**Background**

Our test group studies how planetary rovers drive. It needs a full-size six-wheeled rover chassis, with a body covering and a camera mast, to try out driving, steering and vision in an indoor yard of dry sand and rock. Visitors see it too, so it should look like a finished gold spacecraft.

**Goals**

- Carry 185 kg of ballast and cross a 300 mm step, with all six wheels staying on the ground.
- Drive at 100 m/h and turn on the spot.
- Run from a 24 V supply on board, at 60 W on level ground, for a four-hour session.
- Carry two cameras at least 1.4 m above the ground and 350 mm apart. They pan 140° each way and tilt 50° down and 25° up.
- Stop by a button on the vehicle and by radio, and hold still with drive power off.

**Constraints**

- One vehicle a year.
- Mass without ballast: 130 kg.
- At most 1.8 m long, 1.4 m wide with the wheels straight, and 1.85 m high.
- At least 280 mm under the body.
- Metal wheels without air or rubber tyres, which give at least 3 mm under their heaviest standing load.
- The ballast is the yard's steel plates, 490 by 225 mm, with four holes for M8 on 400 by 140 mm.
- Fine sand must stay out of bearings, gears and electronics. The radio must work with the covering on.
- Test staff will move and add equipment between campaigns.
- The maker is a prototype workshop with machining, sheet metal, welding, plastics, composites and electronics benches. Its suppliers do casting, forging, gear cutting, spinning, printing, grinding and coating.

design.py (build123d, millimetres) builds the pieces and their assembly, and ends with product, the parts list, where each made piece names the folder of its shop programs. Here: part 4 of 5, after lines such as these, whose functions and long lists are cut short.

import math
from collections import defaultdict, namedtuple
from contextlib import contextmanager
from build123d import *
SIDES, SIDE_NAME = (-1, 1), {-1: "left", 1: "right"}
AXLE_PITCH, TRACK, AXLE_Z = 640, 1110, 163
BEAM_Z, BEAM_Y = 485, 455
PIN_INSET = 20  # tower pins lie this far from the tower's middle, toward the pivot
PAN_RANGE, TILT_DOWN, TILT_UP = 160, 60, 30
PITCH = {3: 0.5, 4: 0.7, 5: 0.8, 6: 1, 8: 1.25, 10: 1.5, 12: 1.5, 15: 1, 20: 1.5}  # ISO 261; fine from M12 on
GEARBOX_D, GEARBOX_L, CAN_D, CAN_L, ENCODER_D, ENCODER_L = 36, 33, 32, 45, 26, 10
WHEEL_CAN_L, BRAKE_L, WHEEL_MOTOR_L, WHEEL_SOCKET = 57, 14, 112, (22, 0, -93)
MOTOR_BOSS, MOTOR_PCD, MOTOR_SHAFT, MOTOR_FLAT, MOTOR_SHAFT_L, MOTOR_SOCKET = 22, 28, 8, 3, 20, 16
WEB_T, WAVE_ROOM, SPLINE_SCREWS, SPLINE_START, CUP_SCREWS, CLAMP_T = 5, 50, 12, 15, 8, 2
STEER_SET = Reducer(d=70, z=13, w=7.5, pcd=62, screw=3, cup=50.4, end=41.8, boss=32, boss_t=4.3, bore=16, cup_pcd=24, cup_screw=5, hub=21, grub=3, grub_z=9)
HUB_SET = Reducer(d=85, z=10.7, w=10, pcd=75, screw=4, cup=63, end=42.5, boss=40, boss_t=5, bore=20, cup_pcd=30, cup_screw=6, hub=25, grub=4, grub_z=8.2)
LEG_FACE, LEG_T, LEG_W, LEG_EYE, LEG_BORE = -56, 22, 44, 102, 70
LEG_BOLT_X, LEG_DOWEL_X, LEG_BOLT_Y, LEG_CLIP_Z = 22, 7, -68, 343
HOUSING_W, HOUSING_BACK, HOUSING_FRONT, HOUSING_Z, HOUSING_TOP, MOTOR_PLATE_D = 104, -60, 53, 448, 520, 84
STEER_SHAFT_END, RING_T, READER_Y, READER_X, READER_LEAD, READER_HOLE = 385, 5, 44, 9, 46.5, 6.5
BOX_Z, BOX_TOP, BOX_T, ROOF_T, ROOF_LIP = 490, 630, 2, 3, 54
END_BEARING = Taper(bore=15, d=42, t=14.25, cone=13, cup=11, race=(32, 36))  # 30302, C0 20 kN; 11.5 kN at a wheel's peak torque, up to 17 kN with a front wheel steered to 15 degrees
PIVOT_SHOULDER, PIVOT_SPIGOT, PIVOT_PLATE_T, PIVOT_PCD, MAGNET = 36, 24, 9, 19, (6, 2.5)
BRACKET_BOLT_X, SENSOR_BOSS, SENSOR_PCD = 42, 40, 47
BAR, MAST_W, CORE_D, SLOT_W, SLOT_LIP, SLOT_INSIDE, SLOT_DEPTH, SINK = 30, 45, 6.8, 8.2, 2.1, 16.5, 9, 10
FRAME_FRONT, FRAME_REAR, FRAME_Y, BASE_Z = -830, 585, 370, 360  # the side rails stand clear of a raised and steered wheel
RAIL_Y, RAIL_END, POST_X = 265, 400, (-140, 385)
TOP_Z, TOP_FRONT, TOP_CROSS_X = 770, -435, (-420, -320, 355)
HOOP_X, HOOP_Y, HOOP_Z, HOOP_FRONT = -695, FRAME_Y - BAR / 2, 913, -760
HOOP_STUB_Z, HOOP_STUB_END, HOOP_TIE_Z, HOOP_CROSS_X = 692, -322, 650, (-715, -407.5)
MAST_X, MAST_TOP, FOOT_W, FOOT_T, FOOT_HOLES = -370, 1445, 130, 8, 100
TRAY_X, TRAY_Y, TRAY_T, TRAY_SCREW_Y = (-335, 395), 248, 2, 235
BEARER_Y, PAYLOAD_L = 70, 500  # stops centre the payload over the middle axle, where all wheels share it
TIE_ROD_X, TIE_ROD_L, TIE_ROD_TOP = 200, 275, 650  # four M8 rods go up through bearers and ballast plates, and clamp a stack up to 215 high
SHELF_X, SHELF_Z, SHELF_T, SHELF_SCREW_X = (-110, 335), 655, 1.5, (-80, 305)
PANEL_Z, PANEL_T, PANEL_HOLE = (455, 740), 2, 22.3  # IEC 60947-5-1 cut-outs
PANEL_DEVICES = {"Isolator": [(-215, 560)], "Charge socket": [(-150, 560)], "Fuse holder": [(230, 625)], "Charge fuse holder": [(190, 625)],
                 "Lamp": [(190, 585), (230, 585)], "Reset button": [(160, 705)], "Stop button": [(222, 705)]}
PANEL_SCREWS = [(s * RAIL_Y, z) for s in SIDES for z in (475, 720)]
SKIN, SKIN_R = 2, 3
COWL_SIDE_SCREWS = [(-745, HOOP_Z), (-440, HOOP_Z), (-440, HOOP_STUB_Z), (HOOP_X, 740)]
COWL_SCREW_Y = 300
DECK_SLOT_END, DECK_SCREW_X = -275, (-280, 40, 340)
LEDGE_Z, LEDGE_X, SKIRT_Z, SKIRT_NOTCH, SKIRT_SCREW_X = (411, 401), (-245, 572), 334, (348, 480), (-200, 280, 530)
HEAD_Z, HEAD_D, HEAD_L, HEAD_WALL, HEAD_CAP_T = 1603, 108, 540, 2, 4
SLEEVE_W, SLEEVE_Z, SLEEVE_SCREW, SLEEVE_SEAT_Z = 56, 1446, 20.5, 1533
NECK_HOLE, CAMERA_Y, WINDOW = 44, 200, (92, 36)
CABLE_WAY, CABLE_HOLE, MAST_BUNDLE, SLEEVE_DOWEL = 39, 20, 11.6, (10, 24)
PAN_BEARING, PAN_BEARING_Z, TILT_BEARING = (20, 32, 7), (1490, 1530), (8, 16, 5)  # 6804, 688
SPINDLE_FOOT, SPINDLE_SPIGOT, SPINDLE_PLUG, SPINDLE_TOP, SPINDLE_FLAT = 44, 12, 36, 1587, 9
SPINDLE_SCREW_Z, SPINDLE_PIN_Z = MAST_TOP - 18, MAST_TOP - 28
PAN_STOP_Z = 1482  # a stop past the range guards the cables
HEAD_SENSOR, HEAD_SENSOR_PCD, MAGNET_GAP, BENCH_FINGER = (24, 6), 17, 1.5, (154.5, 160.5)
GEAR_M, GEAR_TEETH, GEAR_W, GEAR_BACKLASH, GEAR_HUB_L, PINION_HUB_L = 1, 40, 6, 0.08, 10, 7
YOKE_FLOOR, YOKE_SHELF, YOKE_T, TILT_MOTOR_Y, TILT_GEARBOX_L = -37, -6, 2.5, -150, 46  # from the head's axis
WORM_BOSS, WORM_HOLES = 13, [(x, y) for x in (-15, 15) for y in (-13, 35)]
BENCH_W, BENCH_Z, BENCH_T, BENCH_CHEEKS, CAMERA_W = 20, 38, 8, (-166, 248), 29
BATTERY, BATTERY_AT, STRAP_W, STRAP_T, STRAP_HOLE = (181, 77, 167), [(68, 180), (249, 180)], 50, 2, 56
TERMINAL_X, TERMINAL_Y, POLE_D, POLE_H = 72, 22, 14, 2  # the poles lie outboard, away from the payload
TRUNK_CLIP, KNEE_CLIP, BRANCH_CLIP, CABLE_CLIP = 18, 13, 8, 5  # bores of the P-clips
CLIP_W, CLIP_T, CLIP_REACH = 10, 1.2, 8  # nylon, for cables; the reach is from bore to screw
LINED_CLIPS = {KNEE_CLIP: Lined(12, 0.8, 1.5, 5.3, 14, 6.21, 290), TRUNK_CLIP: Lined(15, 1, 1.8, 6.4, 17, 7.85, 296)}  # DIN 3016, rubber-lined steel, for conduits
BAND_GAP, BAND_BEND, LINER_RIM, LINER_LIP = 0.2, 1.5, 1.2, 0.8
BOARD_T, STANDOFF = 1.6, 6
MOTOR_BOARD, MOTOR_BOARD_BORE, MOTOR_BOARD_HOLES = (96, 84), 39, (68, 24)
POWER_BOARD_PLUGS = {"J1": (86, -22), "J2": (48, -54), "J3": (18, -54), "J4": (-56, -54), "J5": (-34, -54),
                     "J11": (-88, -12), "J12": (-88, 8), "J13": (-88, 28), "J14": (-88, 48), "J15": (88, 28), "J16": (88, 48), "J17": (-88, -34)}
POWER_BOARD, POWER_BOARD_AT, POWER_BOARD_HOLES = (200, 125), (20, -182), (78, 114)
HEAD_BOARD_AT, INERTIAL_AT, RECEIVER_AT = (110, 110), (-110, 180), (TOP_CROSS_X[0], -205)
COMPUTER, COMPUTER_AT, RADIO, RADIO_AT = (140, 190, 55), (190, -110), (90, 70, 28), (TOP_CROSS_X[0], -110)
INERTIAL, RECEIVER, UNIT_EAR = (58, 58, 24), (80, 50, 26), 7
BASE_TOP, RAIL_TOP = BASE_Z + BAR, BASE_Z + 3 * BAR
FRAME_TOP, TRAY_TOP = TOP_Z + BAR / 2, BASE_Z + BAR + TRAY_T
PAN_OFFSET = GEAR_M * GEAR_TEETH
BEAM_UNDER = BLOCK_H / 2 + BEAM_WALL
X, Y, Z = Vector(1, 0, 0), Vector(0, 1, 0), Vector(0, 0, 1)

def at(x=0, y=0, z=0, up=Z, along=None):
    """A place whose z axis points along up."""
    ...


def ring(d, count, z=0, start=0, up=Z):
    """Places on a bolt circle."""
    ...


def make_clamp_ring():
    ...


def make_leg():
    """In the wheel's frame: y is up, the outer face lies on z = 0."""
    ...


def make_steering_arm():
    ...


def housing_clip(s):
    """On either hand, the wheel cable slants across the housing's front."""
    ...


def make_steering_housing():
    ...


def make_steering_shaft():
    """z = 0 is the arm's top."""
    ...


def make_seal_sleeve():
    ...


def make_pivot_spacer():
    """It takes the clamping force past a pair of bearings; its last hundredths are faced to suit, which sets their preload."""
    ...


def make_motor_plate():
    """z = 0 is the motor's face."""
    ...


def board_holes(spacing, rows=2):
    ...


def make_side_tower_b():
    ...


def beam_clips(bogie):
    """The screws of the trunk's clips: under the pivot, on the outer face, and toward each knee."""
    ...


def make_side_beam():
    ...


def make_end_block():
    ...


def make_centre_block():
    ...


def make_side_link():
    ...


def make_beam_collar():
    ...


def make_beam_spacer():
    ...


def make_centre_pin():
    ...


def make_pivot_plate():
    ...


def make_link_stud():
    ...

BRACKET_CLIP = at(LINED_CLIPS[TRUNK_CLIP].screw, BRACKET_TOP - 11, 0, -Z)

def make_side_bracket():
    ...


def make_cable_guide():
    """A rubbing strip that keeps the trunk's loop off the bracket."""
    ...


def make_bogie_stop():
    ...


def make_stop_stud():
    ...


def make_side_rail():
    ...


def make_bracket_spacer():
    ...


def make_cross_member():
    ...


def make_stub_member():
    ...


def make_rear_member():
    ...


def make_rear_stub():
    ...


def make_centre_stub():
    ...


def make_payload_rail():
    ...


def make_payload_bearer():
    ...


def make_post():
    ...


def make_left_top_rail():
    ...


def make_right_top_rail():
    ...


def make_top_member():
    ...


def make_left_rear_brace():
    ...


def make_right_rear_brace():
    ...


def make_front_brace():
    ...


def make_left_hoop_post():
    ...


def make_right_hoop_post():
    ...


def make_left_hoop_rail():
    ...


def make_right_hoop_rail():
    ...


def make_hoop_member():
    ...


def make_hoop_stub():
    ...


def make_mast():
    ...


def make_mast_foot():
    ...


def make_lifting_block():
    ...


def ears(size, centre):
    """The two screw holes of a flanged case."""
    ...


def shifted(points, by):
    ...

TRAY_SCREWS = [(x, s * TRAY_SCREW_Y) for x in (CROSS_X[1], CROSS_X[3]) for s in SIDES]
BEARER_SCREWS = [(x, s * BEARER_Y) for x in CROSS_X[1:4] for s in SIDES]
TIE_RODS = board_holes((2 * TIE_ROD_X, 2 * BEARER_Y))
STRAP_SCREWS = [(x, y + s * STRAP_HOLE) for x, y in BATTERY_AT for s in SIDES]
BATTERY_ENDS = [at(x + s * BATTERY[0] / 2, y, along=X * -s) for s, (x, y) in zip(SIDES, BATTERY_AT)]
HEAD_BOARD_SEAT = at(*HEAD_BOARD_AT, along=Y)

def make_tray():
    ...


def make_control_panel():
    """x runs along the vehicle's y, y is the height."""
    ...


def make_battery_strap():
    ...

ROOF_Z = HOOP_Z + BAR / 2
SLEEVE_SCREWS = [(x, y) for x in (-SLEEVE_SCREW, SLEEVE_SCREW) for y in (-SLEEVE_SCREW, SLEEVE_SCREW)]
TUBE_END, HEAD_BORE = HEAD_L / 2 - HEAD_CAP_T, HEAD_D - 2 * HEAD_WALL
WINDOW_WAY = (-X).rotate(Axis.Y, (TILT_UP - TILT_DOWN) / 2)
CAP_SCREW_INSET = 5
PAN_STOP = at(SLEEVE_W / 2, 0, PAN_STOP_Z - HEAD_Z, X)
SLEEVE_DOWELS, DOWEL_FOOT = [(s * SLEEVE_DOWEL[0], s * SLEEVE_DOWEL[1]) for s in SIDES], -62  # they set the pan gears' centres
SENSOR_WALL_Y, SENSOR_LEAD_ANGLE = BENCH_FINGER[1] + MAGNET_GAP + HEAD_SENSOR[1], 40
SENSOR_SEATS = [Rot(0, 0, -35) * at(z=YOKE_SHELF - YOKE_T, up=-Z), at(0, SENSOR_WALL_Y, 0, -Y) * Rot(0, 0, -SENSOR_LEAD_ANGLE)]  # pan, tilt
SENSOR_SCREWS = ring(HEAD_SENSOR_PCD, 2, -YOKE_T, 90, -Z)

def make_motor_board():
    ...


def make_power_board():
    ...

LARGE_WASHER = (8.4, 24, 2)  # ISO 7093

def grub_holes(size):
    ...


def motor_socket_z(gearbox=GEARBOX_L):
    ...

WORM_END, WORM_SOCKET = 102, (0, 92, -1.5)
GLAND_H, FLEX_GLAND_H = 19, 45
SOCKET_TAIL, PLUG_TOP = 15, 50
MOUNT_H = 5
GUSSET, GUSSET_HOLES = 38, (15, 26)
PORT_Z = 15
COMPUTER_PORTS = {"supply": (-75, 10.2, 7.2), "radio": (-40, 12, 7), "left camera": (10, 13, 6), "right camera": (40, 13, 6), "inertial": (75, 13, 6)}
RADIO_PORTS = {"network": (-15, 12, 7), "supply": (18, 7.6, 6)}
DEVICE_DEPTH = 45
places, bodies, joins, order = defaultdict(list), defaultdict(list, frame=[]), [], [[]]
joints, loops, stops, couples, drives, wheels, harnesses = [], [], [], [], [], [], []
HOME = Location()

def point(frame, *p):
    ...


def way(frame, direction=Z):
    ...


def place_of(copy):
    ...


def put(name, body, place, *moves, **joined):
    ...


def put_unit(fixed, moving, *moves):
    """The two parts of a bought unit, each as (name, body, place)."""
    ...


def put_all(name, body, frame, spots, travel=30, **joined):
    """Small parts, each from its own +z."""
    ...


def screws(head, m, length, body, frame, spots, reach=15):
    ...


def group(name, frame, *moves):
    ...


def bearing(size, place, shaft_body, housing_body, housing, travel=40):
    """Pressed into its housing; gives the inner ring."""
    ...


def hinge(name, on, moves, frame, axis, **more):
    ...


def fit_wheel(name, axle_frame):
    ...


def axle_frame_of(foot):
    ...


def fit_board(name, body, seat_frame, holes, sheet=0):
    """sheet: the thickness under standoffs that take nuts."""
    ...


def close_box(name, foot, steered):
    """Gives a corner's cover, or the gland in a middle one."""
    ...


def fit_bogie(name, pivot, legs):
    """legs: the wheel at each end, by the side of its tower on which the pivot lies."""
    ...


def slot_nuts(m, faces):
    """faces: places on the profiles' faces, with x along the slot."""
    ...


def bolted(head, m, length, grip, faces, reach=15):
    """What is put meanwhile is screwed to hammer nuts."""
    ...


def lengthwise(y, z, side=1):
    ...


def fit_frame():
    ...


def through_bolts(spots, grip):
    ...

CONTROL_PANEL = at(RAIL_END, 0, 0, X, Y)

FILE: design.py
def fit_electrics():
    bearer_feet = [at(*p, BASE_TOP, Z, Y) for p in BEARER_SCREWS]
    slot_nuts(6, bearer_feet)
    with bolted("Button", 4, 8, TRAY_T, [at(*p, BASE_TOP, Z, Y) for p in TRAY_SCREWS]):
        put("Tray", "frame", at(z=TRAY_TOP), Z * 10, X * 950)
    fit_board("Power board", "frame", at(*POWER_BOARD_AT, TRAY_TOP), board_holes(POWER_BOARD_HOLES, 3), TRAY_T)
    for s in SIDES:
        put("Payload bearer", "frame", lengthwise(s * BEARER_Y, TRAY_TOP + BAR / 2), Y * 10, Z * 950)
    screws("Cap", 6, 30, "frame", at(z=TRAY_T + BAR - SINK), bearer_feet)
    payload_stops = [at(a * PAYLOAD_L / 2, s * BEARER_Y, TRAY_TOP + BAR, along=X * -a) for a in SIDES for s in SIDES]
    with bolted("Cap", 6, 10, 4, [spot * at(-GUSSET_HOLES[0]) for spot in payload_stops]):
        put_all("Gusset", "frame", HOME, payload_stops)
    for p in TIE_RODS:
        put(f"Tie rod M8x{TIE_ROD_L}", "frame", at(*p, TIE_ROD_TOP), Z * -TIE_ROD_L)
    for nut, z, up, travel in (("Locknut M8", BASE_TOP, -Z, 30), ("Nut M8", TRAY_TOP + BAR, Z, TIE_ROD_L)):  # with no ballast, the upper nuts are run down on the bearers
        faces = [at(*p, z, up) for p in TIE_RODS]
        put_all("Large washer", "frame", HOME, faces, travel)
        put_all(nut, "frame", HOME, [face * Pos(0, 0, LARGE_WASHER[2]) for face in faces], travel)
    put("Inertial unit", "frame", at(*INERTIAL_AT, TRAY_TOP))
    through_bolts([at(*p, TRAY_TOP + 3) for p in ears(INERTIAL, INERTIAL_AT)], 3 + TRAY_T)
    for name, size, centre in (("Radio", RADIO, RADIO_AT), ("Stop receiver", RECEIVER, RECEIVER_AT)):  # their aerials stand above the frame, under the plastic cowl
        with bolted("Cap", 5, 10, 3, [at(*p, FRAME_TOP, Z, Y) for p in ears(size, centre)]):
            put(name, "frame", at(*centre, FRAME_TOP), X * -150)
    for centre in BATTERY_AT:
        put("Battery", "frame", at(*centre, TRAY_TOP), Z * 30, X * 600)
        put("Battery strap", "frame", at(*centre, TRAY_TOP), Z * 420)
    through_bolts([at(*p, TRAY_TOP + STRAP_T) for p in STRAP_SCREWS], STRAP_T + TRAY_T)
    put_all("Gusset", "frame", at(z=TRAY_TOP), BATTERY_ENDS, 200)
    through_bolts([at(z=TRAY_TOP) * p * at(-GUSSET_HOLES[0], 0, 4) for p in BATTERY_ENDS], 4 + TRAY_T)
    with bolted("Button", 4, 8, PANEL_T, [CONTROL_PANEL * at(*p, along=Y) for p in PANEL_SCREWS]), group("control panel", HOME, X * 80):
        put("Control panel", "frame", CONTROL_PANEL)
        for name, spots in PANEL_DEVICES.items():
            put_all(name, "frame", CONTROL_PANEL, [at(*p, PANEL_T) for p in spots], 60)
            put_all("Panel nut", "frame", CONTROL_PANEL, [at(*p, 0, -Z) for p in spots], 60)
    poles = [at(x + s * TERMINAL_X, y + TERMINAL_Y, TRAY_TOP + BATTERY[2]) for x, y in BATTERY_AT for s in SIDES]
    screws("Cap", 5, 10, "frame", at(z=POLE_H + 1), poles)
    for k, pole in enumerate(poles):
        put("Pole boot", "frame", pole, press=f"Battery-{k // 2 + 1}")


def fit_shelf():
    with bolted("Button", 4, 8, SHELF_T, [at(x, s * (RAIL_Y - BAR / 2), TOP_Z, Y * -s) for x in SHELF_SCREW_X for s in SIDES]), group("shelf", HOME, Z * 160):
        put("Shelf", "frame", at(z=SHELF_Z))
        put("Computer", "frame", at(*COMPUTER_AT, SHELF_Z), Z * 140)
        through_bolts([at(*p, SHELF_Z + 3) for p in ears(COMPUTER, COMPUTER_AT)], 3 + SHELF_T)
        fit_board("Head board", "frame", at(z=SHELF_Z) * HEAD_BOARD_SEAT, board_holes(MOTOR_BOARD_HOLES), SHELF_T)


HEAD = Pos(MAST_X, 0, HEAD_Z)


def fit_head_sensor(place, move):
    put("Head sensor", "head", HEAD * place, move)
    screws("Button", 3, 8, "head", HEAD * place, SENSOR_SCREWS)

def fit_head():
    """Gives the holds for the cables inside it."""
    pan_face, tilt_face = HEAD * Pos(0, PAN_OFFSET, YOKE_SHELF), HEAD * at(0, TILT_MOTOR_Y, 0, -Y)
    top, mesh = HEAD * Pos(0, 0, SPINDLE_TOP - HEAD_Z), Rot(0, 0, 180 / GEAR_TEETH)
    with group("head", HEAD, Z * 60):
        spindle = put("Pan spindle", "frame", HEAD)
        put("Magnet", "frame", top * at(z=-MAGNET[1]), glue=spindle)
        put("Dowel 6x16", "frame", at(MAST_X - 6.5, 0, PAN_STOP_Z, -X), press=spindle)
        with group("sleeve", HEAD, Z * 160):
            sleeve = put("Head sleeve", "head", HEAD)
            bearing("6804", HEAD * at(z=PAN_BEARING_Z[0] + PAN_BEARING[2] - HEAD_Z, up=-Z), "frame", "head", sleeve, 70)
            bearing("6804", HEAD * at(z=PAN_BEARING_Z[1] - HEAD_Z), "frame", "head", sleeve)
        put_all("Dowel 4x20", "head", HEAD, [at(*p, DOWEL_FOOT) for p in SLEEVE_DOWELS], 50, press=sleeve)
        put("Circlip 20", "frame", HEAD * at(z=PAN_BEARING_Z[1] + PAN_BEARING[2] - HEAD_Z), Z * 60)
        put_all("Set screw M5x10", "head", HEAD, [PAN_STOP])
        wheel = put("Pan gear", "frame", top * at(up=-Z), Z * -30)
        put_all("Set screw M4x6", "frame", top, [at(15, 0, -GEAR_W - GEAR_HUB_L / 2, X)])
        with group("tube", HEAD, Z * 70):
            put("Head tube", "head", HEAD)
            with group("yoke", HEAD, Y * HEAD_L):
                yoke = put("Head yoke", "head", HEAD)
                pan = put_unit(("Pan motor", "head", pan_face), ("Pan motor shaft", "pan pinion", pan_face * mesh * at(up=-Z)), Z * 40)
                screws("Cap", 4, 8, "head", pan_face, [at(*p, -2.5, -Z) for p in WORM_HOLES], 45)
                pinion = put("Pan pinion", "pan pinion", top * Pos(0, PAN_OFFSET, -GEAR_W) * mesh, Z * -14, X * 60)
                put_all("Set screw M4x6", "pan pinion", place_of(pinion), [at(MOTOR_FLAT + 6, 0, GEAR_W + PINION_HUB_L / 2, X)])
                for place, move in zip(SENSOR_SEATS, (Z * 60, X.rotate(Axis.Z, SENSOR_LEAD_ANGLE) * 60)):
                    fit_head_sensor(place, move)
                tilt = put_unit(("Tilt motor", "head", tilt_face), ("Tilt motor shaft", "cameras", tilt_face * Rot(0, 0, -90)), Z * (-MOTOR_SHAFT_L - 0.5), Y * 70)
                screws("Cap", 3, 10, "head", tilt_face, ring(MOTOR_PCD, 4, WEB_T, 45))
                with group("bench", HEAD, Y * -12, Z * 80):
                    bench = put("Camera bench", "cameras", HEAD * at(up=X))
                    put("Dowel 8x20", "cameras", HEAD * at(0, BENCH_CHEEKS[1] - 7, 0, Y), press=bench)
                    put("Magnet", "cameras", HEAD * at(0, BENCH_FINGER[1] - MAGNET[1], 0, Y), Z * 10, X * 40, glue=bench)
                    for s in SIDES:
                        put("Camera", "cameras", HEAD * Pos(0, s * CAMERA_Y, 0), Z * -40)
                    screws("Cap", 3, 20, "cameras", HEAD, [at(0, s * CAMERA_Y + y, CAMERA_W / 2 + 16) for s in SIDES for y in (-7, 7)])
                put_all("Set screw M5x6", "cameras", HEAD, [at(0, BENCH_CHEEKS[0], -MOTOR_FLAT - 6, -Z)])
                holds = {"near": mounted(yoke, HEAD * at(17, -85, YOKE_FLOOR, Z, Y), 4), "case": mounted(yoke, HEAD * at(23, 76, -20, X), 6), "far": mounted(pan[0], pan_face * at(20, 8, 18, X), 4)}
        # the panes slide in from the tube's open ends
        for s in SIDES:
            put("Camera pane", "head", HEAD * at(0, s * CAMERA_Y, 0, Y * s, WINDOW_WAY), Z * 95, glue="Head tube-1")
        put_all("Tapping screw 3.9x32", "head", HEAD, [at(*p, SLEEVE_SEAT_Z - HEAD_Z, -Z) for p in SLEEVE_SCREWS], 130)
        for s, along in zip(SIDES, (X, Z)):
            end = HEAD * at(0, s * TUBE_END, 0, Y * s, along)
            with group(f"{SIDE_NAME[s]} head cap", end, Z * 30):
                cap = put("Head cap", "head", end)
                if s > 0:
                    bearing("688", end * at(z=-5, up=-Z), "cameras", "head", cap)
            screws("Button", 3, 8, "head", end, [at(*(side * HEAD_D / 2 - Z * CAP_SCREW_INSET), side) for side in (X, Y)])
    put("Dowel 4x24", "frame", at(MAST_X, -12, SPINDLE_PIN_Z, Y), press=spindle)
    screws("Cap", 4, 16, "frame", HOME, [at(MAST_X + SLOT_DEPTH - MAST_W / 2, 0, SPINDLE_SCREW_Z, -X)])
    hinge("pan", "frame", "head", HEAD, Z, range=[-PAN_RANGE, PAN_RANGE])
    hinge("pan pinion", "head", "pan pinion", pan_face, Z)
    hinge("tilt", "head", "cameras", HEAD, Y, range=[-TILT_DOWN, TILT_UP])
    couples.append({"follows": "pan pinion", "drive": "pan", "ratio": 1, "between": [pinion, wheel], "planet": True})
    drives.extend([{"joint": "pan", "by": pan, "rated": 3, "peak": 3.5, "speed": 30}, {"joint": "tilt", "by": tilt, "rated": 5, "peak": 5, "speed": 30}])  # the peaks are the head board's current limit
    return holds


def fit_shell():
    deck_screws = [at(x, s * RAIL_Y, FRAME_TOP) for x in DECK_SCREW_X for s in SIDES]
    with bolted("Button", 4, 12, 2 * SKIN, deck_screws):
        for s in SIDES:
            with bolted("Button", 4, 8, SKIN, [at(x, s * FRAME_Y, BASE_Z - BAR / 2, Y * s) for x in SKIRT_SCREW_X]):
                put(f"{SIDE_NAME[s].title()} panel", "frame", HOME, Z * 70, X * 35, Z * 600)
        put("Deck", "frame", HOME, X * 900)
    for s in SIDES:
        with bolted("Button", 4, 8, SKIN, [at(x, s * (HOOP_Y + BAR / 2), z, Y * s, Z if x == HOOP_X else X) for x, z in COWL_SIDE_SCREWS]):
            put("Cowl side", "frame", at(0, s * (HOOP_Y + (BAR + SKIN) / 2), 0, -Y), X * -450)
    with bolted("Button", 4, 8, SKIN, [spot for s in SIDES for spot in (*[at(x, s * COWL_SCREW_Y, ROOF_Z, Z, Y) for x in HOOP_CROSS_X], at(FRAME_FRONT, s * COWL_SCREW_Y, BASE_Z + BAR / 2, -X))]):
        put("Cowl", "frame", HOME, X * -450)


def fit_rover():
    fit_frame()
    fit_electrics()
    bogies = [fit_bogie("left", Pos(-AXLE_PITCH / 2, -BEAM_Y, BEAM_Z) * Rot(0, 0, 180), {-1: "front left", 1: "middle left"}),
              fit_bogie("right", Pos(-AXLE_PITCH / 2, BEAM_Y, BEAM_Z), {1: "front right", -1: "middle right"}),
              fit_bogie("rear", Pos(AXLE_PITCH, 0, BEAM_Z) * Rot(0, 0, -90), {-1: "rear left", 1: "rear right"})]
    head_holds = fit_head()
    for bogie in bogies:
        wire_bogie(**bogie)
    wire_body()
    fit_shelf()
    wire_shelf()
    wire_mast(head_holds)
    for bogie in bogies:
        for leg in bogie["legs"].values():
            fit_wheel(leg["name"], axle_frame_of(leg["foot"]))
    fit_shell()


def copies(name, piece):
    return [place * piece for place in places[name]]


# ---------------------------------------------------------------- wiring
# +24V   two 12.8 V 18 Ah lithium iron phosphate batteries in series with booted poles, 15 A fuse right behind the plus pole, isolator; 2.3 A when driving, 12 A on a long climb, 16 A for seconds.
#        The charging socket hangs between fuse and isolator, on a 5 A fuse of its own. These leads run outboard of the batteries and along the panel, clear of the payload.
# VM     motor rail, 24 V, behind relays K1 and K2 in series and a soft start, on the power board. Stop button and stop receiver have a contact in the line to each coil;
#        the reset button closes the relays only if both have opened. K3 and K4 hold them from VL, and at a stop short VM through 3.3 ohm, even against motors that are driven back.
#        One 5 A fuse, 0.5 mm2 pair and Micro-Fit plug for each of the six motor boards and the head board.
# VL     logic rail, 24 V, 1.5 A fuse, live during a stop, beside the CAN pair (125 kbit/s, star with one termination). Each node makes 5 V and 3.3 V from it, and reports VM.
# +12V   3 A converter on the power board, for computer and radio. Cameras and inertial unit take 5 V from the computer's USB ports, each by a screened cable of its own.
# Wheel motors, their encoders and brakes: bridge A and Q1 of the leg's motor board (J3), by the wheel cable: 0.34 mm2 for the motor, limited to 2.4 A, or to 1.2 A on a front wheel steered beyond 15 degrees, and a 0.5 A fuse for the brake. The brakes close when VM drops.
# Steering motors and their encoders: bridge B (J4, limited to 1.2 A); ring encoders: J5. Bogie angle sensors: through trunk and data arch to J2 of one leg.
# Pan and tilt motors: bridges A and B of the head board (limited to 0.6 A); their absolute sensors: J5 and J7; all by the mast bundle.

MOTOR_LEADS = [("M{}1", "red", 1), ("M{}2", "black", 1), ("+5V", "orange", 0.02), ("GND", "blue", 0.02), ("ENC{}1", "yellow", 0.01), ("ENC{}2", "green", 0.01)]
WHEEL_LEADS = [("MA1", "red 0.34 mm2", 2.4), ("MA2", "black 0.34 mm2", 2.4), *MOTOR_LEADS[2:], ("VB", "brown", 0.15), ("BRAKE", "white", 0.15)]
POWER_LEADS = [("VM{}", "red", 3), ("GND", "black", 3)]
BUS_LEADS = [("VL", "orange", 0.1), ("GND", "blue", 0.1), ("CANH", "yellow", 0.05), ("CANL", "green", 0.05)]
NODE_LEADS = [(net, f"{colour} 0.5 mm2", amps) for net, colour, amps in POWER_LEADS] + BUS_LEADS
SENSOR_LEADS = [("+5V", "brown", 0.02), ("{}", "white", 0.01), ("GND", "grey", 0.02)]
TWELVE_VOLT_LEADS = [("+12V", "red", 1.3), ("GND", "black", 1.3)]
POWER_CABLE, DATA_CABLE, WHEEL_CABLE = ("2x0.5 flex cable light grey", 4.6), ("7x0.14 screened flex cable light grey", 4.6), ("8x0.14 hybrid robot cable light grey", 5.4)
LEG_CABLE, SENSOR_CABLE, MAST_CABLE = ("6x0.14 hybrid twisted pair robot cable", 5.2), ("3x0.08 robot cable", 2.4), ("6x0.14 robot cable", 4.6)
TRUNK_PLUGS = {"left": ("J11", "J12"), "right": ("J13", "J14"), "rear": ("J15", "J16")}
POWER, HEAD_NODE = "Power board-1", "Head board-1"


def plug(board, ref, **more):
    return {"board": board, "ref": ref, **more}


def end(copy, by, spot, out, row=Y, **more):
    """A cable's end, given in the copy's own frame."""
    frame = place_of(copy)
    return {"on": copy, "by": by, "at": point(frame, *spot), "out": way(frame, out), "row": way(frame, row), **more}


def gripped(gland):
    return {"by": gland, "at": point(place_of(gland), 0, 0, GLAND_H - 6), "along": way(place_of(gland))}


def tied(copy, spot, along):
    return {"tie": copy, "at": list(spot), "along": list(along)}


def mounted(on, place, d, *moves):
    """A tie mount stuck on a copy, and the hold that it gives a bundle of diameter d."""
    mount = put("Tie mount", body_of(on), place, *moves or [Z * 8], glue=on)
    return {**tied(mount, point(place, 0, 0, MOUNT_H + d / 2), way(place, X)), "after": mount}


def clipped(on, place, d):
    """A P-clip screwed to a copy, and its hold."""
    body = body_of(on)
    if size := LINED_CLIPS.get(d):
        loop, height = place * Pos(-size.screw, 0, 0), size.t + size.liner
        clip = put_unit((f"P-clip {d} band", body, loop), (f"P-clip {d} liner", body, loop), Z * 8)[1]
        screws(*("Cap", 6, 12) if d == TRUNK_CLIP else ("Button", 5, 8), body, place, [at(z=2 * size.t + BAND_GAP)], 1)
    else:
        loop, height = place * Pos(-CLIP_REACH - d / 2, 0, 0), CLIP_T
        clip = put(f"P-clip {d}", body, place, Z * 8)
        screws("Button", 4, 8, body, place, [at(z=2 * CLIP_T)])
    return {"by": clip, "at": point(loop, 0, 0, height + d / 2), "along": way(place, Y), "after": clip}


def run(frame, *via, **more):
    return {"via": [point(frame, *stop) if isinstance(stop, tuple) else stop for stop in via], **more}


def leads(table, start, finish, size, tag="", first=(1, 1)):
    return [[net.format(tag), f"{start}.{first[0] + k}", f"{finish}.{first[1] + k}", f"{size} {colour}", amps] for k, (net, colour, amps) in enumerate(table)]


def cable(kind, table, start, finish, tag="", first=(1, 1)):
    cores = [[net.format(tag), str(first[0] + k), str(first[1] + k), colour, amps] for k, (net, colour, amps) in enumerate(table)]
    return {"kind": kind[0], "d": kind[1], "from": start, "to": finish, "cores": cores}


def stripped(spot, along, body="frame"):
    """Where a cable's jacket ends and its cores go on."""
    return {"by": "strip", "at": list(spot), "along": list(along), "body": body}


def body_of(copy):
    return next(body for body in bodies if copy in bodies[body])


def harness(name, after, ends, holds, runs, wires=(), cables=()):
    harnesses.append({"name": name, "after": after, "ends": ends, "holds": holds, "runs": runs, "wires": list(wires), "cables": list(cables)})


def motor_socket(motor, gearbox=GEARBOX_L, **more):
    return end(motor, "JST PH 6", (MOTOR_SOCKET, 0, motor_socket_z(gearbox)), X, **more)


def wire_leg(name, foot, sockets, plugs, board, glands, leg, carrier, drive, steering, **_):
    def on_leg(s, toward_screw):
        return clipped(leg, foot * at(s * LEG_W / 2, LEG_FACE - LEG_T / 2, LEG_CLIP_Z, X * s, toward_screw), CABLE_CLIP)

    threaded, open_box = {"fitted_in_place": True}, plugs[-1]
    arches = (("power", "J1", "M12 4", POWER_CABLE, POWER_LEADS, "0.5 mm2 flex", ""), ("data", "J2", "M12 8", DATA_CABLE, BUS_LEADS + SENSOR_LEADS, "0.14 mm2 flex", "BOGIE"))
    for (kind, ref, by, sort, table, size, tag), gland, socket, cable_plug in zip(arches, glands, sockets, plugs):
        a, b = ((foot.inverse() * place_of(copy)).position for copy in (cable_plug, gland))
        rise = 75 if kind == "power" else 45
        crown, length = ((a.X + b.X) / 2 + b.X, (a.Y + b.Y) / 2, a.Z + PLUG_TOP + rise), round(2.4 * rise + a.Z - b.Z + 57, -1)
        ends = {"tower": end(socket, by, (0, 0, PLUG_TOP), Z, drawn=cable_plug), "board": plug(board, ref, **threaded)}
        inside, cores = [90, "board"], []
        if not steering:  # the shallow box has room for the bare cores only
            ends["split"] = stripped(point(place_of(gland), 0, 0, -7), way(place_of(gland), -Z), body_of(gland))
            inside, cores = [GLAND_H + 1, "split", 45, "board"], leads(table, "split", "board", size, tag)
        harness(f"{name} {kind} arch", open_box, ends, {"gland": gripped(gland)}, [run(foot, "tower", length, crown, "gland", *inside)], cores, [cable(sort, table, "tower", inside[1], tag)])
    ends, holds = {"board": plug(board, "J3", **threaded), "motor": end(drive[0], "JST XH 8", WHEEL_SOCKET, X, after=f"@{name} hub drive", **threaded)}, {"hub": gripped(drive[1])}
    if steering:
        harness(f"{name} steering motor", open_box, {"board": plug(board, "J4"), "motor": motor_socket(steering[0])}, {}, [run(foot, "board", 90, (36, 12, 605), "motor")], leads(MOTOR_LEADS, "board", "motor", "AWG26 silicone", "B"))
        harness(f"{name} steering encoder", board, {"board": plug(board, "J5", **threaded), "reader": end(steering[1], "lead", (0, READER_LEAD, 0), Z, X, pitch=1.2)}, {},
                [run(foot, "reader", 150, (0, READER_LEAD, HOUSING_TOP), (-16, 47, 560), (-20, 41, 569), "board")], cables=[cable(SENSOR_CABLE, SENSOR_LEADS, "board", "reader", "STEER")])
        cover, s = close_box(name, foot, True), 1 if way(foot, X)[0] * foot.position.X < 0 else -1
        flank = s * (HOUSING_W / 2 + BOX_T)
        holds |= {"box": gripped(glands[2]), "high": mounted(cover, foot * at(flank, -10, 595, X * s, Z), 5), "low": mounted(cover, foot * at(flank, 10, 525, X * s, Z), 5),
                  "housing": clipped(carrier, place_of(carrier) * housing_clip(s), CABLE_CLIP), "leg": on_leg(s, -Z)}
        runs = [run(foot, "box", 180, (s * 32, 12, 690), "high", 75, "low", 105, (s * 58, 50, 492), "housing", 215, (0, 40, 390), (s * 20, -15, 358), "leg", 155, (s * 18, -108, 320), "hub")]
    else:
        holds |= {"box": gripped(close_box(name, foot, False)), "plate": mounted(carrier, foot * at(52, HOUSING_BACK, 432, -Y, Z), 5), "leg": on_leg(1, Y)}
        runs = [run(foot, "box", 460, (205, -30, 520), (120, -58, 592), (54, -67, 530), "plate", 100, "leg", 130, "hub")]
    harness(f"{name} wheel cable", f"@{name} hub drive", ends, holds, [run(foot, "board", 92 if steering else 102, "box"), *runs, run(foot, "hub", 39, "motor")], cables=[cable(WHEEL_CABLE, WHEEL_LEADS, "board", "motor", "A")])


def wire_bogie(name, pivot, size, bracket, beam, sensor, after, legs):
    """Each loop that flexes hangs between screwed clips, or between a clip and a gland."""
    rear, side, low = name == "rear", 1 if name == "right" else -1, -BEAM_UNDER - 14
    arm, face, (at_pivot, on_face, at_knees) = size.arm, size.w / 2, beam_clips(size)
    ends = {"sensor": end(sensor, "solder", (0, SENSOR_BOSS / 2, 8), Y, X, pitch=1.2)}
    sockets = shifted([POWER_BOARD_PLUGS[ref] for ref in TRUNK_PLUGS[name]], POWER_BOARD_AT)
    onward, lane = 1 if rear else -1, (sockets[0][1] + sockets[1][1]) / 2
    holds = {"tray": on_tray(sockets[0][0] + onward * 95, lane, d=8),
             "bar": mounted("Centre stub-1", at(470, 0, BASE_TOP), 8) if rear else mounted(f"Payload rail-{(side + 3) // 2}", at(-AXLE_PITCH / 2, side * RAIL_Y, RAIL_TOP, Z, Y), 8),
             "back": clipped(bracket, place_of(bracket) * BRACKET_CLIP, TRUNK_CLIP),
             "pivot": clipped(beam, pivot * at_pivot, TRUNK_CLIP), "fork": fork(point(pivot, 30, face + 5, low), way(pivot, X))}
    to_bar = [215]
    if name == "right":  # across the bearers, ahead of the payload
        holds |= {f"bearer{k}": on_bearer(-1, k, 8) for k in (1, 2)}
        to_bar = [185, "bearer1", 2 * BEARER_Y + 1, "bearer2", 205]
    elif rear:
        holds["edge"] = on_tray(360, -110, (1, 0.6, 0), 8)
        to_bar = [170, "edge", 170]
    runs = [["tray", *to_bar, "bar"], run(pivot, "bar", 277 if rear else 253, (0, -99, 10), "back"),
            run(pivot, "back", 480, (-15, -35, 205), (-75, face + 25, 130), (-130, face + 35, 10), (-85, face + 15, -50), "pivot", cover="conduit 13"), run(pivot, "pivot", 55, "fork"), run(pivot, "sensor", 46, "fork")]
    wires, cables = [], [cable(SENSOR_CABLE, SENSOR_LEADS, "sensor", "data1", "BOGIE", (1, 5))]
    for k, (hand, ref) in enumerate(zip(SIDES, TRUNK_PLUGS[name])):
        leg, tower_frame = legs[hand], pivot * Pos(-hand * (arm + PIN_INSET), 0, 0)
        ends[f"board{k}"] = plug(POWER, ref, keyed="all alike", fitted_in_place=True)
        for kind, socket in zip(("power", "data"), leg["sockets"]):
            ends[f"{kind}{k}"] = end(socket, "solder", (0, 0, -SOCKET_TAIL), -Z, X, pitch=2)
        holds |= {f"beam{k}": clipped(beam, pivot * at_knees[k], KNEE_CLIP), f"entry{k}": gripped(leg["entry"])}
        ends[f"split{k}"] = stripped(point(tower_frame, -hand * 13, 0, 120), Z, body_of(leg["entry"]))
        loop = [(hand * 50, 55, -60), (0, 105, 10)] if rear else [(0, -2, -72), (-hand * 105, 0, 10)]
        along_beam = [arm - 135]
        if hand > 0:  # this cable turns back round the pivot
            holds["turn"] = clipped(beam, pivot * on_face, BRANCH_CLIP)
            along_beam = [245, (60, face + 25, low), (28, face + 45, low), "turn", arm - 190, (-arm / 2, face + 4, low + 6)]
        runs += [run(HOME, f"board{k}", 140, (sockets[k][0] + onward * 28, sockets[k][1], 450), "tray"), run(pivot, "fork", *along_beam, f"beam{k}"),
                 run(tower_frame, f"beam{k}", 305 if rear else 360, *loop, f"entry{k}", cover="conduit 9"), run(pivot, f"entry{k}", 75 if rear else 65, f"split{k}", 55, f"power{k}"), run(pivot, f"split{k}", 55, f"data{k}")]
        cables.append(cable(LEG_CABLE, NODE_LEADS, f"board{k}", f"split{k}", ref[1:]))
        wires += leads(POWER_LEADS, f"split{k}", f"power{k}", "0.5 mm2 flex", ref[1:]) + leads(BUS_LEADS, f"split{k}", f"data{k}", "0.14 mm2 flex", first=(3, 1))
    harness(f"{name} trunk", after, ends, holds, runs, wires, cables)


def on_tray(x, y, along=X, d=6):
    return mounted("Tray-1", at(x, y, TRAY_TOP, Z, along), d)


def on_shelf(x, y, d=5, along=X):
    return mounted("Shelf-1", at(x, y, SHELF_Z, Z, along), d)


def on_bearer(s, k, d):
    """Outside the payload's front (-1) or rear (1) stop."""
    return mounted(f"Payload bearer-{k}", at(s * (PAYLOAD_L / 2 + GUSSET + 14), SIDES[k - 1] * BEARER_Y, TRAY_TOP + BAR, Z, Y), d)


def on_panel(y, z, along, d, *moves):
    return mounted("Control panel-1", at(RAIL_END, y, z, -X, along), d, *moves)


def under_member(k, y, d):
    return mounted(f"Top member-{k}", at(TOP_CROSS_X[k - 1], y, TOP_Z - BAR / 2, -Z), d)


def fork(spot, along):
    return {"at": list(spot), "along": list(along)}


def terminals(device, pitch=8):
    return end(device, "screw", (0, 0, -DEVICE_DEPTH), -Z, pitch=pitch)


def port(unit, size, ports, name, by, **more):
    return end(f"{unit}-1", by, (-size[0] / 2, ports[name][0], PORT_Z), -X, **more)


def wire_body():
    def pole(battery, s):
        return end(f"Battery-{battery}", "ring M5", (s * TERMINAL_X, TERMINAL_Y, BATTERY[2] + POLE_H), Y, Z)

    heavy = "AWG14 silicone"
    harness("battery link", "Battery strap-2", {"a": pole(1, 1), "b": pole(2, -1)}, {}, [run(HOME, "a", 80, (158, 242, 563), "b")], [["+12V cell", "a.1", "b.1", f"{heavy} red", 12]])
    ends = {"plus": pole(2, 1), "minus": pole(1, -1), "fuse": terminals("Fuse holder-1"), "charge fuse": terminals("Charge fuse holder-1"),
            "isolator": terminals("Isolator-1"), "charge": terminals("Charge socket-1"), "board": plug(POWER, "J1")}
    holds = {name: mounted("Payload rail-2", at(x, RAIL_Y, RAIL_TOP), 6, Z * 250) for name, x in (("front", 60), ("rear", 220))}
    holds |= {"corner": fork((310, 250, 466), X), "fuses": fork((290, 250, 590), Z), "right": on_panel(160, 468, Y, 8, Z * 8, X * -160), "middle": on_panel(35, 468, Y, 8), "left": on_panel(-90, 468, Y, 8),
              "lower": fork((320, -160, 468), X), "upper": fork((290, -180, 520), Z), "tray": on_tray(210, -204)}
    harness("supply", "@control panel", ends, holds,
            [run(HOME, "plus", 100, (319, 236, 595), "fuse", cover="sleeve"), ["fuse", 85, "fuses", 135, "corner"], ["charge fuse", 105, "fuses"], run(HOME, "minus", 165, (0, 255, 520), "front", 161, "rear", 95, "corner"),
             run(HOME, "corner", 135, "right", 126, "middle", 126, "left", 110, "lower", cover="braid"), ["lower", 68, "upper", 95, "isolator"], ["upper", 90, "charge"], run(HOME, "lower", 150, "tray", 150, (135, -204, 455), "board")],
            [["BAT", "plus.1", "fuse.1", f"{heavy} red", 12], ["FUSED", "fuse.2", "isolator.1", f"{heavy} red", 12], ["+24V", "isolator.2", "board.2", f"{heavy} red", 12], ["GND", "minus.1", "board.1", f"{heavy} black", 12],
             ["FUSED", "fuse.2", "charge fuse.1", f"{heavy} red", 4], ["CHARGE", "charge fuse.2", "charge.1", f"{heavy} red", 4], ["GND", "charge.2", "minus.1", f"{heavy} black", 4]])
    circuits = [("stop", 1, ["LATCH", "STOP1", "LATCH", "STOP2"]), ("reset", 5, ["VL", "RESET"]), ("on", 7, ["VL", "GND"]), ("armed", 9, ["ON", "GND"])]
    harness("panel", "@control panel", {"board": plug(POWER, "J2"), "stop": terminals("Stop button-1", 5), "reset": terminals("Reset button-1"), "on": terminals("Lamp-1"), "armed": terminals("Lamp-2")},
            {"front": on_tray(180, -230, d=9), "rear": on_tray(310, -205, d=9), "left": on_panel(-140, 490, Y, 9), "middle": on_panel(20, 490, Y, 9), "right": on_panel(110, 580, Z, 9), "fork": fork((315, 150, 598), Y),
             "buttons": fork((305, 190, 720), Y)},
            [run(HOME, "board", 165, (95, -236, 450), "front", 140, "rear", 165, "left", 161, "middle", 145, "right"), ["right", 105, "fork", 63, "on"], ["fork", 105, "armed"],
             run(HOME, "right", 250, (370, 110, 700), "buttons", 66, "stop"), ["buttons", 65, "reset"]],
            cables=[cable(signal_cable(nets), signal_leads(nets), "board", device, first=(pin, 1)) for device, pin, nets in circuits])


def signal_cable(nets):
    return f"{len(nets)}x0.25 flex cable", {2: 3.4, 4: 4.4, 6: 5}[len(nets)]


def signal_leads(nets):
    return [(net, colour, 0.05) for net, colour in zip(nets, ("red", "blue", "yellow", "white", "green", "grey"))]


def computer_port(name, by, **more):
    return port("Computer", COMPUTER, COMPUTER_PORTS, name, by, **more)


def wire_shelf():
    inside, remote = RAIL_Y - BAR / 2, ["VL", "GND", "STOP1", "COIL1", "STOP2", "COIL2"]
    feeds = {"to head": plug(POWER, "J17", keyed="all alike"), "to computer": plug(POWER, "J4"), "to radio": plug(POWER, "J5"), "to receiver": plug(POWER, "J3")}
    ends = {"computer": computer_port("supply", "Micro-Fit 2x3"), "radio": port("Radio", RADIO, RADIO_PORTS, "supply", "JST XH 2"), "receiver": end("Stop receiver-1", "lead", (-RECEIVER[0] / 2, 0, PORT_Z), -X, pitch=1.5),
            "power": plug(HEAD_NODE, "J1"), "data": plug(HEAD_NODE, "J2"), "split": stripped((160, 60, 700), Y)}
    holds = {"foot": fork((-100, -236, 475), -X), "low": tied("Post-1", (POST_X[0], 6 - inside, 530), Z), "high": tied("Post-1", (POST_X[0], 6 - inside, 620), Z),
             "shelf": on_shelf(-40, -205, 8), "across": on_shelf(-5, -100, along=Y), "node": on_shelf(90, 30), "member": under_member(2, -205, 8), "front": under_member(1, -190, 8)}
    harness("riser", "@shelf", feeds | ends, holds,
            [*[[feed, length, "foot"] for feed, length in zip(feeds, (75, 100, 125, 175))], ["foot", 75, "low", 91, "high"], ["high", 140, "shelf", 160, "computer"],
             ["shelf", 130, "across", 185, "node", 100, "split"], ["split", 47, "power"], ["split", 90, "data"],
             ["high", 255, "member", 105, "front"], run(HOME, "front", 150, (-500, -200, 772), "receiver"), run(HOME, "front", 265, (-545, -140, 772), "radio")],
            leads(POWER_LEADS, "split", "power", "0.5 mm2 flex", "17>VM") + leads(BUS_LEADS, "split", "data", "0.14 mm2 flex", first=(3, 1)),
            [cable(LEG_CABLE, NODE_LEADS, "to head", "split", "17"), cable(("4x0.34 screened twisted pair flex cable", 5), TWELVE_VOLT_LEADS + BUS_LEADS[2:], "to computer", "computer"),
             cable(("2x0.34 flex cable", 4), TWELVE_VOLT_LEADS, "to radio", "radio"), cable(signal_cable(remote), signal_leads(remote), "to receiver", "receiver")])
    harness("network", "@shelf", {"a": computer_port("radio", "RJ45"), "b": port("Radio", RADIO, RADIO_PORTS, "network", "RJ45")}, {"shelf": on_shelf(-95, -140), "member": under_member(2, -135, 5), "front": under_member(1, -135, 5)},
            [run(HOME, "a", 205, (-10, -145, 685), "shelf", 255, "member", 101, "front", 155, (-515, -128, 772), "b")], cables=[{"kind": "Cat6", "d": 5, "from": "a", "to": "b"}])
    harness("inertial unit", "@shelf", {"a": computer_port("inertial", "USB-A", keyed="all alike"), "b": end("Inertial unit-1", "mould", (-INERTIAL[0] / 2, 0, PORT_Z), -X)},
            {"shelf": on_shelf(-70, 190, 3.5, (1, -1, 0)), "post": tied("Post-3", (POST_X[0], inside - 2, 560), Z)}, [run(HOME, "a", 310, (0, 60, 700), "shelf", 190, (-120, 232, 655), "post", 210, (-185, 210, 460), "b")],
            cables=[{"kind": "USB cable", "d": 3.5, "from": "a", "to": "b", "amps": 0.1}])


def wire_mast(holds):
    """The bundle hangs free behind the mast, so its whole length takes the twist of the pan. It is laid on the yoke, drawn through the tube, and unplugs at the shelf."""
    below, sides = {"after": "@shelf", "keyed": "label"}, list(SIDE_NAME.values())
    ends = {name: plug(HEAD_NODE, ref, fitted_in_place=True, **below) for name, ref in (("pan drive", "J3"), ("tilt drive", "J4"), ("pan input", "J5"), ("tilt input", "J7"))}
    at_node = [[name, length, "node"] for name, length in zip(ends, (70, 80, 75, 85))]
    ends |= {"pan": end("Pan motor-1", "JST PH 6", WORM_SOCKET, -Z, keyed="label"), "tilt": motor_socket("Tilt motor-1", TILT_GEARBOX_L, keyed="label")}
    for k, (axis, side) in enumerate(zip(("pan", "tilt"), sides), 1):
        ends |= {f"{axis} sensor": end(f"Head sensor-{k}", "lead", (HEAD_SENSOR[0] / 2, 0, HEAD_SENSOR[1] / 2), X, pitch=1), f"{side} port": computer_port(f"{side} camera", "USB-A", **below),
                 side: end(f"Camera-{k}", "USB-C", (16, 0, 0), X, Z, exit=list(Y * -SIDES[k - 1]))}
    holds |= {"post": tied("Head yoke-1", point(HEAD, CABLE_WAY, 0, -22), Z), "member": on_shelf(-95, 0, MAST_BUNDLE), "node": fork((30, 110, 715), X)}
    harness("mast", holds["far"]["tie"], ends, holds,
            [*at_node, ["member", 190, "node"], ["member", 230, "left port"], ["member", 215, "right port"], run(HOME, "member", 1110, (-250, 0, 680), (-292, 0, 790), (MAST_X + CABLE_WAY, 0, 1100), "post", cover="braid"),
             ["post", 82, "tilt"], ["post", 40, "pan sensor"], ["post", 95, "case", 79, "pan"], ["case", 105, "tilt sensor"], ["post", 110, "near", 140, "left"], ["post", 70, "far", 155, "right"]],
            cables=[*[cable(MAST_CABLE, MOTOR_LEADS, f"{axis} drive", axis, tag) for axis, tag in (("pan", "A"), ("tilt", "B"))],
                    *[cable(SENSOR_CABLE, SENSOR_LEADS, f"{axis} input", f"{axis} sensor", axis.upper()) for axis in ("pan", "tilt")],
                    *[{"kind": "screened USB robot cable", "d": 3.5, "from": f"{side} port", "to": side, "amps": 0.3} for side in sides]])


# ---------------------------------------------------------------- parts list

ALLOY, SHEET, PROFILE, STAINLESS = "aluminium 6061-T6", "aluminium 5052-H32", "aluminium 6063-T6", "stainless steel 303"
TOUGH_STEEL, GOLD = "alloy steel 42CrMo4", "gold"  # the steel is cut as sold, at 30 HRC
MADE = [
    (ALLOY, "aluminium", "Drum, Wheel cover, Axle, Hub, Hub cap, Hub motor plate, Motor cover, Leg, Steering arm, Steering housing, Motor plate, Middle plate, End block, Centre block, Side link, Rear link, Beam spacer, Link spacer, Pivot spacer, "
                         "Side bracket, Rear bracket, Mast foot, Lifting block, Camera bench, Rear end block, Rear centre block, Left cheek, Right cheek, Spring pad"),
    (SHEET, "aluminium", "Side wall, Inner wall, Corner cover, Corner roof, Middle roof, Middle floor, Middle cover, Tower cap, Tray, Shelf, Control panel, Battery strap"),
    (PROFILE, "aluminium", "Grouser, Side tower a, Side tower b, Rear tower a, Rear tower b, Side beam, Rear beam, Side rail, Cross member, Stub member, Rear member, Rear stub, Payload rail, Post, Left top rail, Right top rail, "
                           "Top member, Left rear brace, Right rear brace, Front brace, Left hoop post, Right hoop post, Left hoop rail, Right hoop rail, Hoop member, Hoop stub, Mast, Bracket spacer, Payload bearer, Centre stub"),
    (TOUGH_STEEL, "zinc steel", "Steering shaft, Beam pin, Link pin, Centre pin, Link stud, Stop stud, Rear beam pin, Rear centre pin"),
    (STAINLESS, "stainless steel", "Seal sleeve, Beam collar, Hub clamp ring, Rear beam collar, Rear beam spacer, Rear pivot spacer"),
    ("aluminium 7075-T6", "aluminium", "Pivot plate, Pan spindle"),
    ("stainless steel 304", "stainless steel", "Clamp ring"),
    ("stainless spring steel 301", "stainless steel", "Tread, Wheel spring, Lap spring"),
    ("ABS", GOLD, "Cowl, Cowl side, Deck, Left panel, Right panel"),
    (ALLOY, GOLD, "Head tube, Head cap, Head sleeve"),
    (TOUGH_STEEL, "blackened steel", "Pan gear, Pan pinion"),
    ("acetal (POM)", "black plastic", "Bogie stop, Rear bogie stop"),
    ("acetal (POM)", "white plastic", "Cable guide"),
    ("foam", "black rubber", "Wheel seal, Box gasket, Lid gasket"),
    ("PA12", "black plastic", "Head yoke"),
    ("PC", "clear plastic", "Camera pane"),
    ("FR4", "green plastic", "Motor board, Head board, Power board"),
]
STANDARDS = {"Cap screw": "ISO4762", "Button screw": "ISO7380", "Sunk screw": "ISO10642", "Set screw": "ISO4026", "Tapping screw": "TAPPING", "Locknut": "ISO10511", "Washer": "ISO7089", "Dowel": "ISO2338", "Rivet": "RIVET",
             "Nut": "ISO4032", "Tie rod": "ROD"}


def thread(m, spots, length, male=False, pitch=None):
    return [{"male": male, "d": m, "pitch": pitch or PITCH[m], "from": point(spot, 0, 0, 0), "to": point(spot, 0, 0, -length)} for spot in spots]


def bought(name, material, grams, finish=None, **more):
    return {"bought": name, "material": material, "finish": finish or material, "grams": grams, **more}

def parts_list():
    reducer, hub_reducer = (f"strain wave reducer, cup component set {size} with Oldham hub, 100 to 1, {torque} N m" for size, torque in ((20, 40), (25, 67)))
    wheel_drive, motor_face = "planetary gear motor 36 mm 24 V 200 rpm 1.6 N m 1.8 A with encoder and power-off brake", thread(3, ring(MOTOR_PCD, 4, 0, 45), 7)
    drive, pan, tilt = "planetary gear motor 36 mm 24 V 200 rpm 0.9 N m 1 A with encoder", "worm gear motor 58 x 40 24 V 10 rpm 3.5 N m 0.6 A with encoder", "planetary gear motor 36 mm 24 V 7 rpm 5 N m 0.6 A with encoder"
    encoder, bush_thread = "absolute magnetic ring encoder 72 mm 5 V", thread(22, [at()], 14, True, 1)
    pieces = {name: {"folder": name.lower().replace(" ", "_"), "material": material, "finish": finish} for material, finish, names in MADE for name in names.split(", ")}
    for name in places:
        kind, _, size = name.rpartition(" ")
        if kind in STANDARDS:
            pieces[name] = {"bought": f"{STANDARDS[kind]} {size}"}
        elif kind.startswith("Bearing"):
            pieces[name] = {"bought": kind.upper()}
    return pieces | {
        "Locknut M12": {"bought": "ISO10511 M12x1.5"},
        "Locknut M20": {"bought": "ISO10511 M20x1.5"},
        "Stainless sunk screw M5x16": {"bought": "ISO10642 M5x16 A4", "material": "stainless steel 316", "finish": "stainless steel"},
        "Magnet": bought("diametrically magnetised sensor magnet 6 x 2.5", "neodymium", 0.5, "nickel"),
        "Bearing 09008 inner": bought("sealed thin section ball bearing 90 x 106 x 8", "steel", 55),
        "Bearing 09008 outer": bought("sealed thin section ball bearing 90 x 106 x 8", "steel", 75),
        "Bearing 7006 inner": bought("sealed angular contact ball bearing 7006-B-2RS 30 x 55 x 13", "steel", 42),
        "Bearing 7006 outer": bought("sealed angular contact ball bearing 7006-B-2RS 30 x 55 x 13", "steel", 74),
        "Bearing 30302 inner": bought("taper roller bearing 30302, 15 x 42 x 14.25", "steel", 64),
        "Bearing 30302 outer": bought("taper roller bearing 30302, 15 x 42 x 14.25", "steel", 31),
        "Bearing 32006 inner": bought("taper roller bearing 32006, 30 x 55 x 17", "steel", 114),
        "Bearing 32006 outer": bought("taper roller bearing 32006, 30 x 55 x 17", "steel", 56),
        "Sealing ring 30302": bought("sheet steel grease retaining ring 30302 AV", "steel", 3, "zinc steel"),
        "Sealing ring 32006": bought("sheet steel grease retaining ring 32006 AV", "steel", 5, "zinc steel"),
        "Bearing GE15 inner": bought("sealed PTFE-lined spherical plain bearing GE 15 2RS, 15 x 26 x 12", "steel", 14),
        "Bearing GE15 outer": bought("sealed PTFE-lined spherical plain bearing GE 15 2RS, 15 x 26 x 12", "steel", 12),
        "Slotted nut": bought("self-locking slotted nut M15 x 1", "steel", 14, "zinc steel", threads=thread(END_BEARING.bore, [at(z=8.6)], 8.6)),
        "Large washer": bought("large washer ISO7093 M8, 24 x 2", "steel", 6.2, "zinc steel"),
        "Stop pin": bought("hardened dowel pin 8 m6 x 24, steel, ISO 8734", "steel", 9.4),
        "Hub seal": bought("radial shaft seal DIN 3760 100 x 120 x 12", "rubber NBR", 75, "black rubber"),
        "Steering seal": bought("radial shaft seal DIN 3760 40 x 62 x 7", "rubber NBR", 20, "black rubber"),
        "Snap ring 90": bought("external snap ring for shafts, 90 x 2.5", "spring steel", 17, "blackened steel", flexible=True),
        "Circlip 20": bought("external circlip DIN 471 20 x 1.2", "spring steel", 1.3, "blackened steel", flexible=True),
        "Circlip 14": bought("external circlip DIN 471 14 x 1", "spring steel", 0.6, "blackened steel", flexible=True),
        "Key": bought("parallel key DIN 6885 A 8 x 7 x 20", "steel", 8),
        "Hammer nut M4": bought("hammer nut M4 for profile 30, slot 8", "steel", 3.4, "zinc steel", threads=thread(4, [at(z=1.6)], 5.8)),
        "Hammer nut M5": bought("hammer nut M5 for profile 30, slot 8", "steel", 3.3, "zinc steel", threads=thread(5, [at(z=1.6)], 5.8)),
        "Hammer nut M6": bought("hammer nut M6 for profile 30, slot 8", "steel", 3.2, "zinc steel", threads=thread(6, [at(z=1.6)], 5.8)),
        "End cap": bought("end cap for profile 30, slot 8", "PA6", 3, "black plastic"),
        "Gusset": bought("die-cast corner bracket for profile 30, slot 8", "aluminium", 22),
        "Standoff": bought("hexagon standoff M3 x 6, male and female", "brass", 1.3, threads=thread(3, [at()], 6, True) + thread(3, [at(z=STANDOFF)], 5.2)),
        "Circular spline": bought(reducer, "steel", 130),
        "Flexspline": bought(reducer, "steel", 56),
        "Wave generator": bought(reducer, "steel", 84, threads=thread(STEER_SET.grub, grub_holes(STEER_SET), (STEER_SET.hub - MOTOR_SHAFT) / 2)),
        "Hub circular spline": bought(hub_reducer, "steel", 210),
        "Hub flexspline": bought(hub_reducer, "steel", 84),
        "Hub wave generator": bought(hub_reducer, "steel", 126, threads=thread(HUB_SET.grub, grub_holes(HUB_SET), (HUB_SET.hub - MOTOR_SHAFT) / 2)),
        "Wheel motor": bought(wheel_drive, "steel", 560, threads=motor_face),
        "Wheel motor shaft": bought(wheel_drive, "steel", 11),
        "Gear motor": bought(drive, "steel", 380, threads=motor_face),
        "Gear motor shaft": bought(drive, "steel", 11),
        "Tilt motor": bought(tilt, "steel", 440, threads=motor_face),
        "Tilt motor shaft": bought(tilt, "steel", 11),
        "Pan motor": bought(pan, "steel", 390, threads=thread(4, [at(*p, 0, -Z) for p in WORM_HOLES], 6)),
        "Pan motor shaft": bought(pan, "steel", 10),
        "Head sensor": bought("absolute on-axis Hall angle sensor 5 V, 12 bit", "PA6", 6, "black plastic", threads=thread(3, ring(HEAD_SENSOR_PCD, 2, HEAD_SENSOR[1], 90), HEAD_SENSOR[1])),
        "Encoder ring": bought(encoder, "aluminium", 45, "blackened steel"),
        "Encoder reader": bought(encoder, "PA6", 6, "black plastic"),
        "Angle sensor": bought("touchless Hall angle sensor 5 V", "aluminium", 45),
        "Camera": bought("USB camera 29 mm 5 V 1.5 W with C-mount lens", "aluminium", 120, "black paint", threads=thread(3, [at(0, y, CAMERA_W / 2) for y in (-7, 7)], 5)),
        "Gland": bought("plated cable gland M12 x 1.5 for 3 to 6.5 mm", "brass", 13, "nickel", threads=thread(12, [at()], 6, True)),
        "Flex gland": bought("cable gland M12 x 1.5 with bend protection, for 3 to 6.5 mm", "PA6", 6, "black plastic", threads=thread(12, [at()], 6, True)),
        "Gland nut": bought("gland locknut M12 x 1.5", "brass", 2, "nickel", threads=thread(12, [at(z=2.8)], 2.8)),
        "Trunk gland": bought("conduit gland M16 x 1.5", "PA6", 5, "black plastic", threads=thread(16, [at()], 6, True, 1.5)),
        "Tie mount": bought("self-adhesive cable tie mount 19 x 19", "PA6", 1, "white plastic"),
        "P-clip 5": bought("nylon P-clip 5 mm, 10 wide, M4, natural", "PA6", 0.6, "white plastic", flexible=True),
        "P-clip 8": bought("nylon P-clip 8 mm, 10 wide, M4, black", "PA6", 0.75, "black plastic", flexible=True),
        "P-clip 13 band": bought("P-clip 13 mm, band 12 wide, rubber-lined steel, M5", "zinc steel", 6.1),
        "P-clip 13 liner": bought("P-clip 13 mm, band 12 wide, rubber-lined steel, M5", "rubber", 1.4, "black rubber", flexible=True),
        "P-clip 18 band": bought("P-clip 18 mm, band 15 wide, rubber-lined steel, M6", "zinc steel", 12.4),
        "P-clip 18 liner": bought("P-clip 18 mm, band 15 wide, rubber-lined steel, M6", "rubber", 2.5, "black rubber", flexible=True),
        "Panel socket": bought("M12 panel socket with solder cups", "brass", 19, "nickel", threads=thread(16, [at()], SOCKET_TAIL, True, 1.5) + thread(12, [at(z=4)], 9, pitch=1)),
        "Socket nut": bought("panel nut M16 x 1.5", "brass", 3, "nickel", threads=thread(16, [at(z=3)], 3, pitch=1.5)),
        "Cable plug": bought("M12 cable plug", "brass", 23, "nickel", threads=thread(12, [at(z=4)], 8.5, True, 1)),
        "Data plug": bought("M12 cable plug, 8 poles, moulded", "PA6", 16, "black plastic", threads=thread(12, [at(z=4)], 8.5, True, 1)),
        "Panel nut": bought("panel nut M22 x 1", "brass", 9, "nickel", threads=thread(22, [at(z=4)], 4, pitch=1)),
        "Isolator": bought("rotary isolator switch 22 mm 48 V 32 A", "PA6", 70, "red plastic", threads=bush_thread),
        "Fuse holder": bought("panel fuse holder 22 mm with 15 A 32 V blade fuse", "PA6", 30, "black plastic", threads=bush_thread),
        "Charge fuse holder": bought("panel fuse holder 22 mm with 5 A 32 V blade fuse", "PA6", 30, "black plastic", threads=bush_thread),
        "Charge socket": bought("charging socket 22 mm 2 poles 30 V 10 A", "PA6", 30, "black plastic", threads=bush_thread),
        "Lamp": bought("LED signal lamp 22 mm 24 V 20 mA", "PC", 20, "green plastic", threads=bush_thread),
        "Reset button": bought("push button 22 mm, 1 NO 3 A", "PA6", 35, "blue plastic", threads=bush_thread),
        "Stop button": bought("emergency stop button 22 mm, 2 NC 3 A", "PA6", 50, "red plastic", threads=bush_thread),
        "Battery": bought("lithium iron phosphate battery 12.8 V 18 Ah 20 A, for two in series", "ABS", 2500, "black plastic", threads=thread(5, [at(s * TERMINAL_X, TERMINAL_Y, BATTERY[2] + POLE_H) for s in SIDES], 12)),
        "Pole boot": bought("insulating boot for an M5 ring terminal", "rubber EPDM", 3, "black rubber"),
        "Computer": bought("fanless box computer 12 V 15 W with CAN port", "aluminium", 1500, "dark grey paint"),
        "Radio": bought("wireless network bridge 12 V 3 W", "aluminium", 220, "black paint"),
        "Inertial unit": bought("inertial measurement unit USB 5 V 0.5 W", "aluminium", 70, "orange paint"),
        "Stop receiver": bought("radio emergency stop receiver 24 V 1 W with two relays", "ABS", 110, "yellow plastic"),
    }


if __name__ == "__main__":
    fit_rover()
    assembly = Compound(children=[
        *copies("Side rail", make_side_rail()),  # Side rail
        *copies("Cross member", make_cross_member()),  # Cross member
        *copies("Stub member", make_stub_member()),  # Stub member
        *copies("Rear member", make_rear_member()),  # Rear member
        *copies("Rear stub", make_rear_stub()),  # Rear stub
        *copies("Centre stub", make_centre_stub()),  # Centre stub
        *copies("Payload rail", make_payload_rail()),  # Payload rail
        *copies("Post", make_post()),  # Post
        *copies("Left top rail", make_left_top_rail()),  # Left top rail
        *copies("Top member", make_top_member()),  # Top member
        *copies("Right top rail", make_right_top_rail()),  # Right top rail
        *copies("Left rear brace", make_left_rear_brace()),  # Left rear brace
        *copies("Front brace", make_front_brace()),  # Front brace
        *copies("Lifting block", make_lifting_block()),  # Lifting block
        *copies("Right rear brace", make_right_rear_brace()),  # Right rear brace
        *copies("Left hoop post", make_left_hoop_post()),  # Left hoop post
        *copies("Left hoop rail", make_left_hoop_rail()),  # Left hoop rail
        *copies("Hoop stub", make_hoop_stub()),  # Hoop stub
        *copies("Hoop member", make_hoop_member()),  # Hoop member
        *copies("Right hoop post", make_right_hoop_post()),  # Right hoop post
        *copies("Right hoop rail", make_right_hoop_rail()),  # Right hoop rail
        *copies("Mast foot", make_mast_foot()),  # Mast foot
        *copies("Mast", make_mast()),  # Mast
        *copies("Tray", make_tray()),  # Tray
        *copies("Power board", make_power_board()),  # Power board
        *copies("Payload bearer", make_payload_bearer()),  # Payload bearer
        *copies("Motor board", make_motor_board()),  # Motor board
        *copies("Battery strap", make_battery_strap()),  # Battery strap
        *copies("Control panel", make_control_panel()),  # Control panel
        *copies("Bracket spacer", make_bracket_spacer()),  # Bracket spacer
        *copies("Side bracket", make_side_bracket()),  # Side bracket
        *copies("Centre pin", make_centre_pin()),  # Centre pin
        *copies("Link stud", make_link_stud()),  # Link stud
        *copies("Stop stud", make_stop_stud()),  # Stop stud
        *copies("Bogie stop", make_bogie_stop()),  # Bogie stop
        *copies("Cable guide", make_cable_guide()),  # Cable guide
        *copies("Side beam", make_side_beam()),  # Side beam
        *copies("Centre block", make_centre_block()),  # Centre block
        *copies("Pivot spacer", make_pivot_spacer()),  # Pivot spacer
        *copies("End block", make_end_block()),  # End block
        *copies("Beam spacer", make_beam_spacer()),  # Beam spacer
        *copies("Pivot plate", make_pivot_plate()),  # Pivot plate
        *copies("Side link", make_side_link()),  # Side link
        *copies("Beam collar", make_beam_collar()),  # Beam collar
        *copies("Side tower b", make_side_tower_b()),  # Side tower b
        *copies("Steering housing", make_steering_housing()),  # Steering housing
        *copies("Steering shaft", make_steering_shaft()),  # Steering shaft
        *copies("Clamp ring", make_clamp_ring()),  # Clamp ring
        *copies("Seal sleeve", make_seal_sleeve()),  # Seal sleeve
        *copies("Leg", make_leg()),  # Leg
        *copies("Steering arm", make_steering_arm()),  # Steering arm
        *copies("Motor plate", make_motor_plate()),  # Motor plate
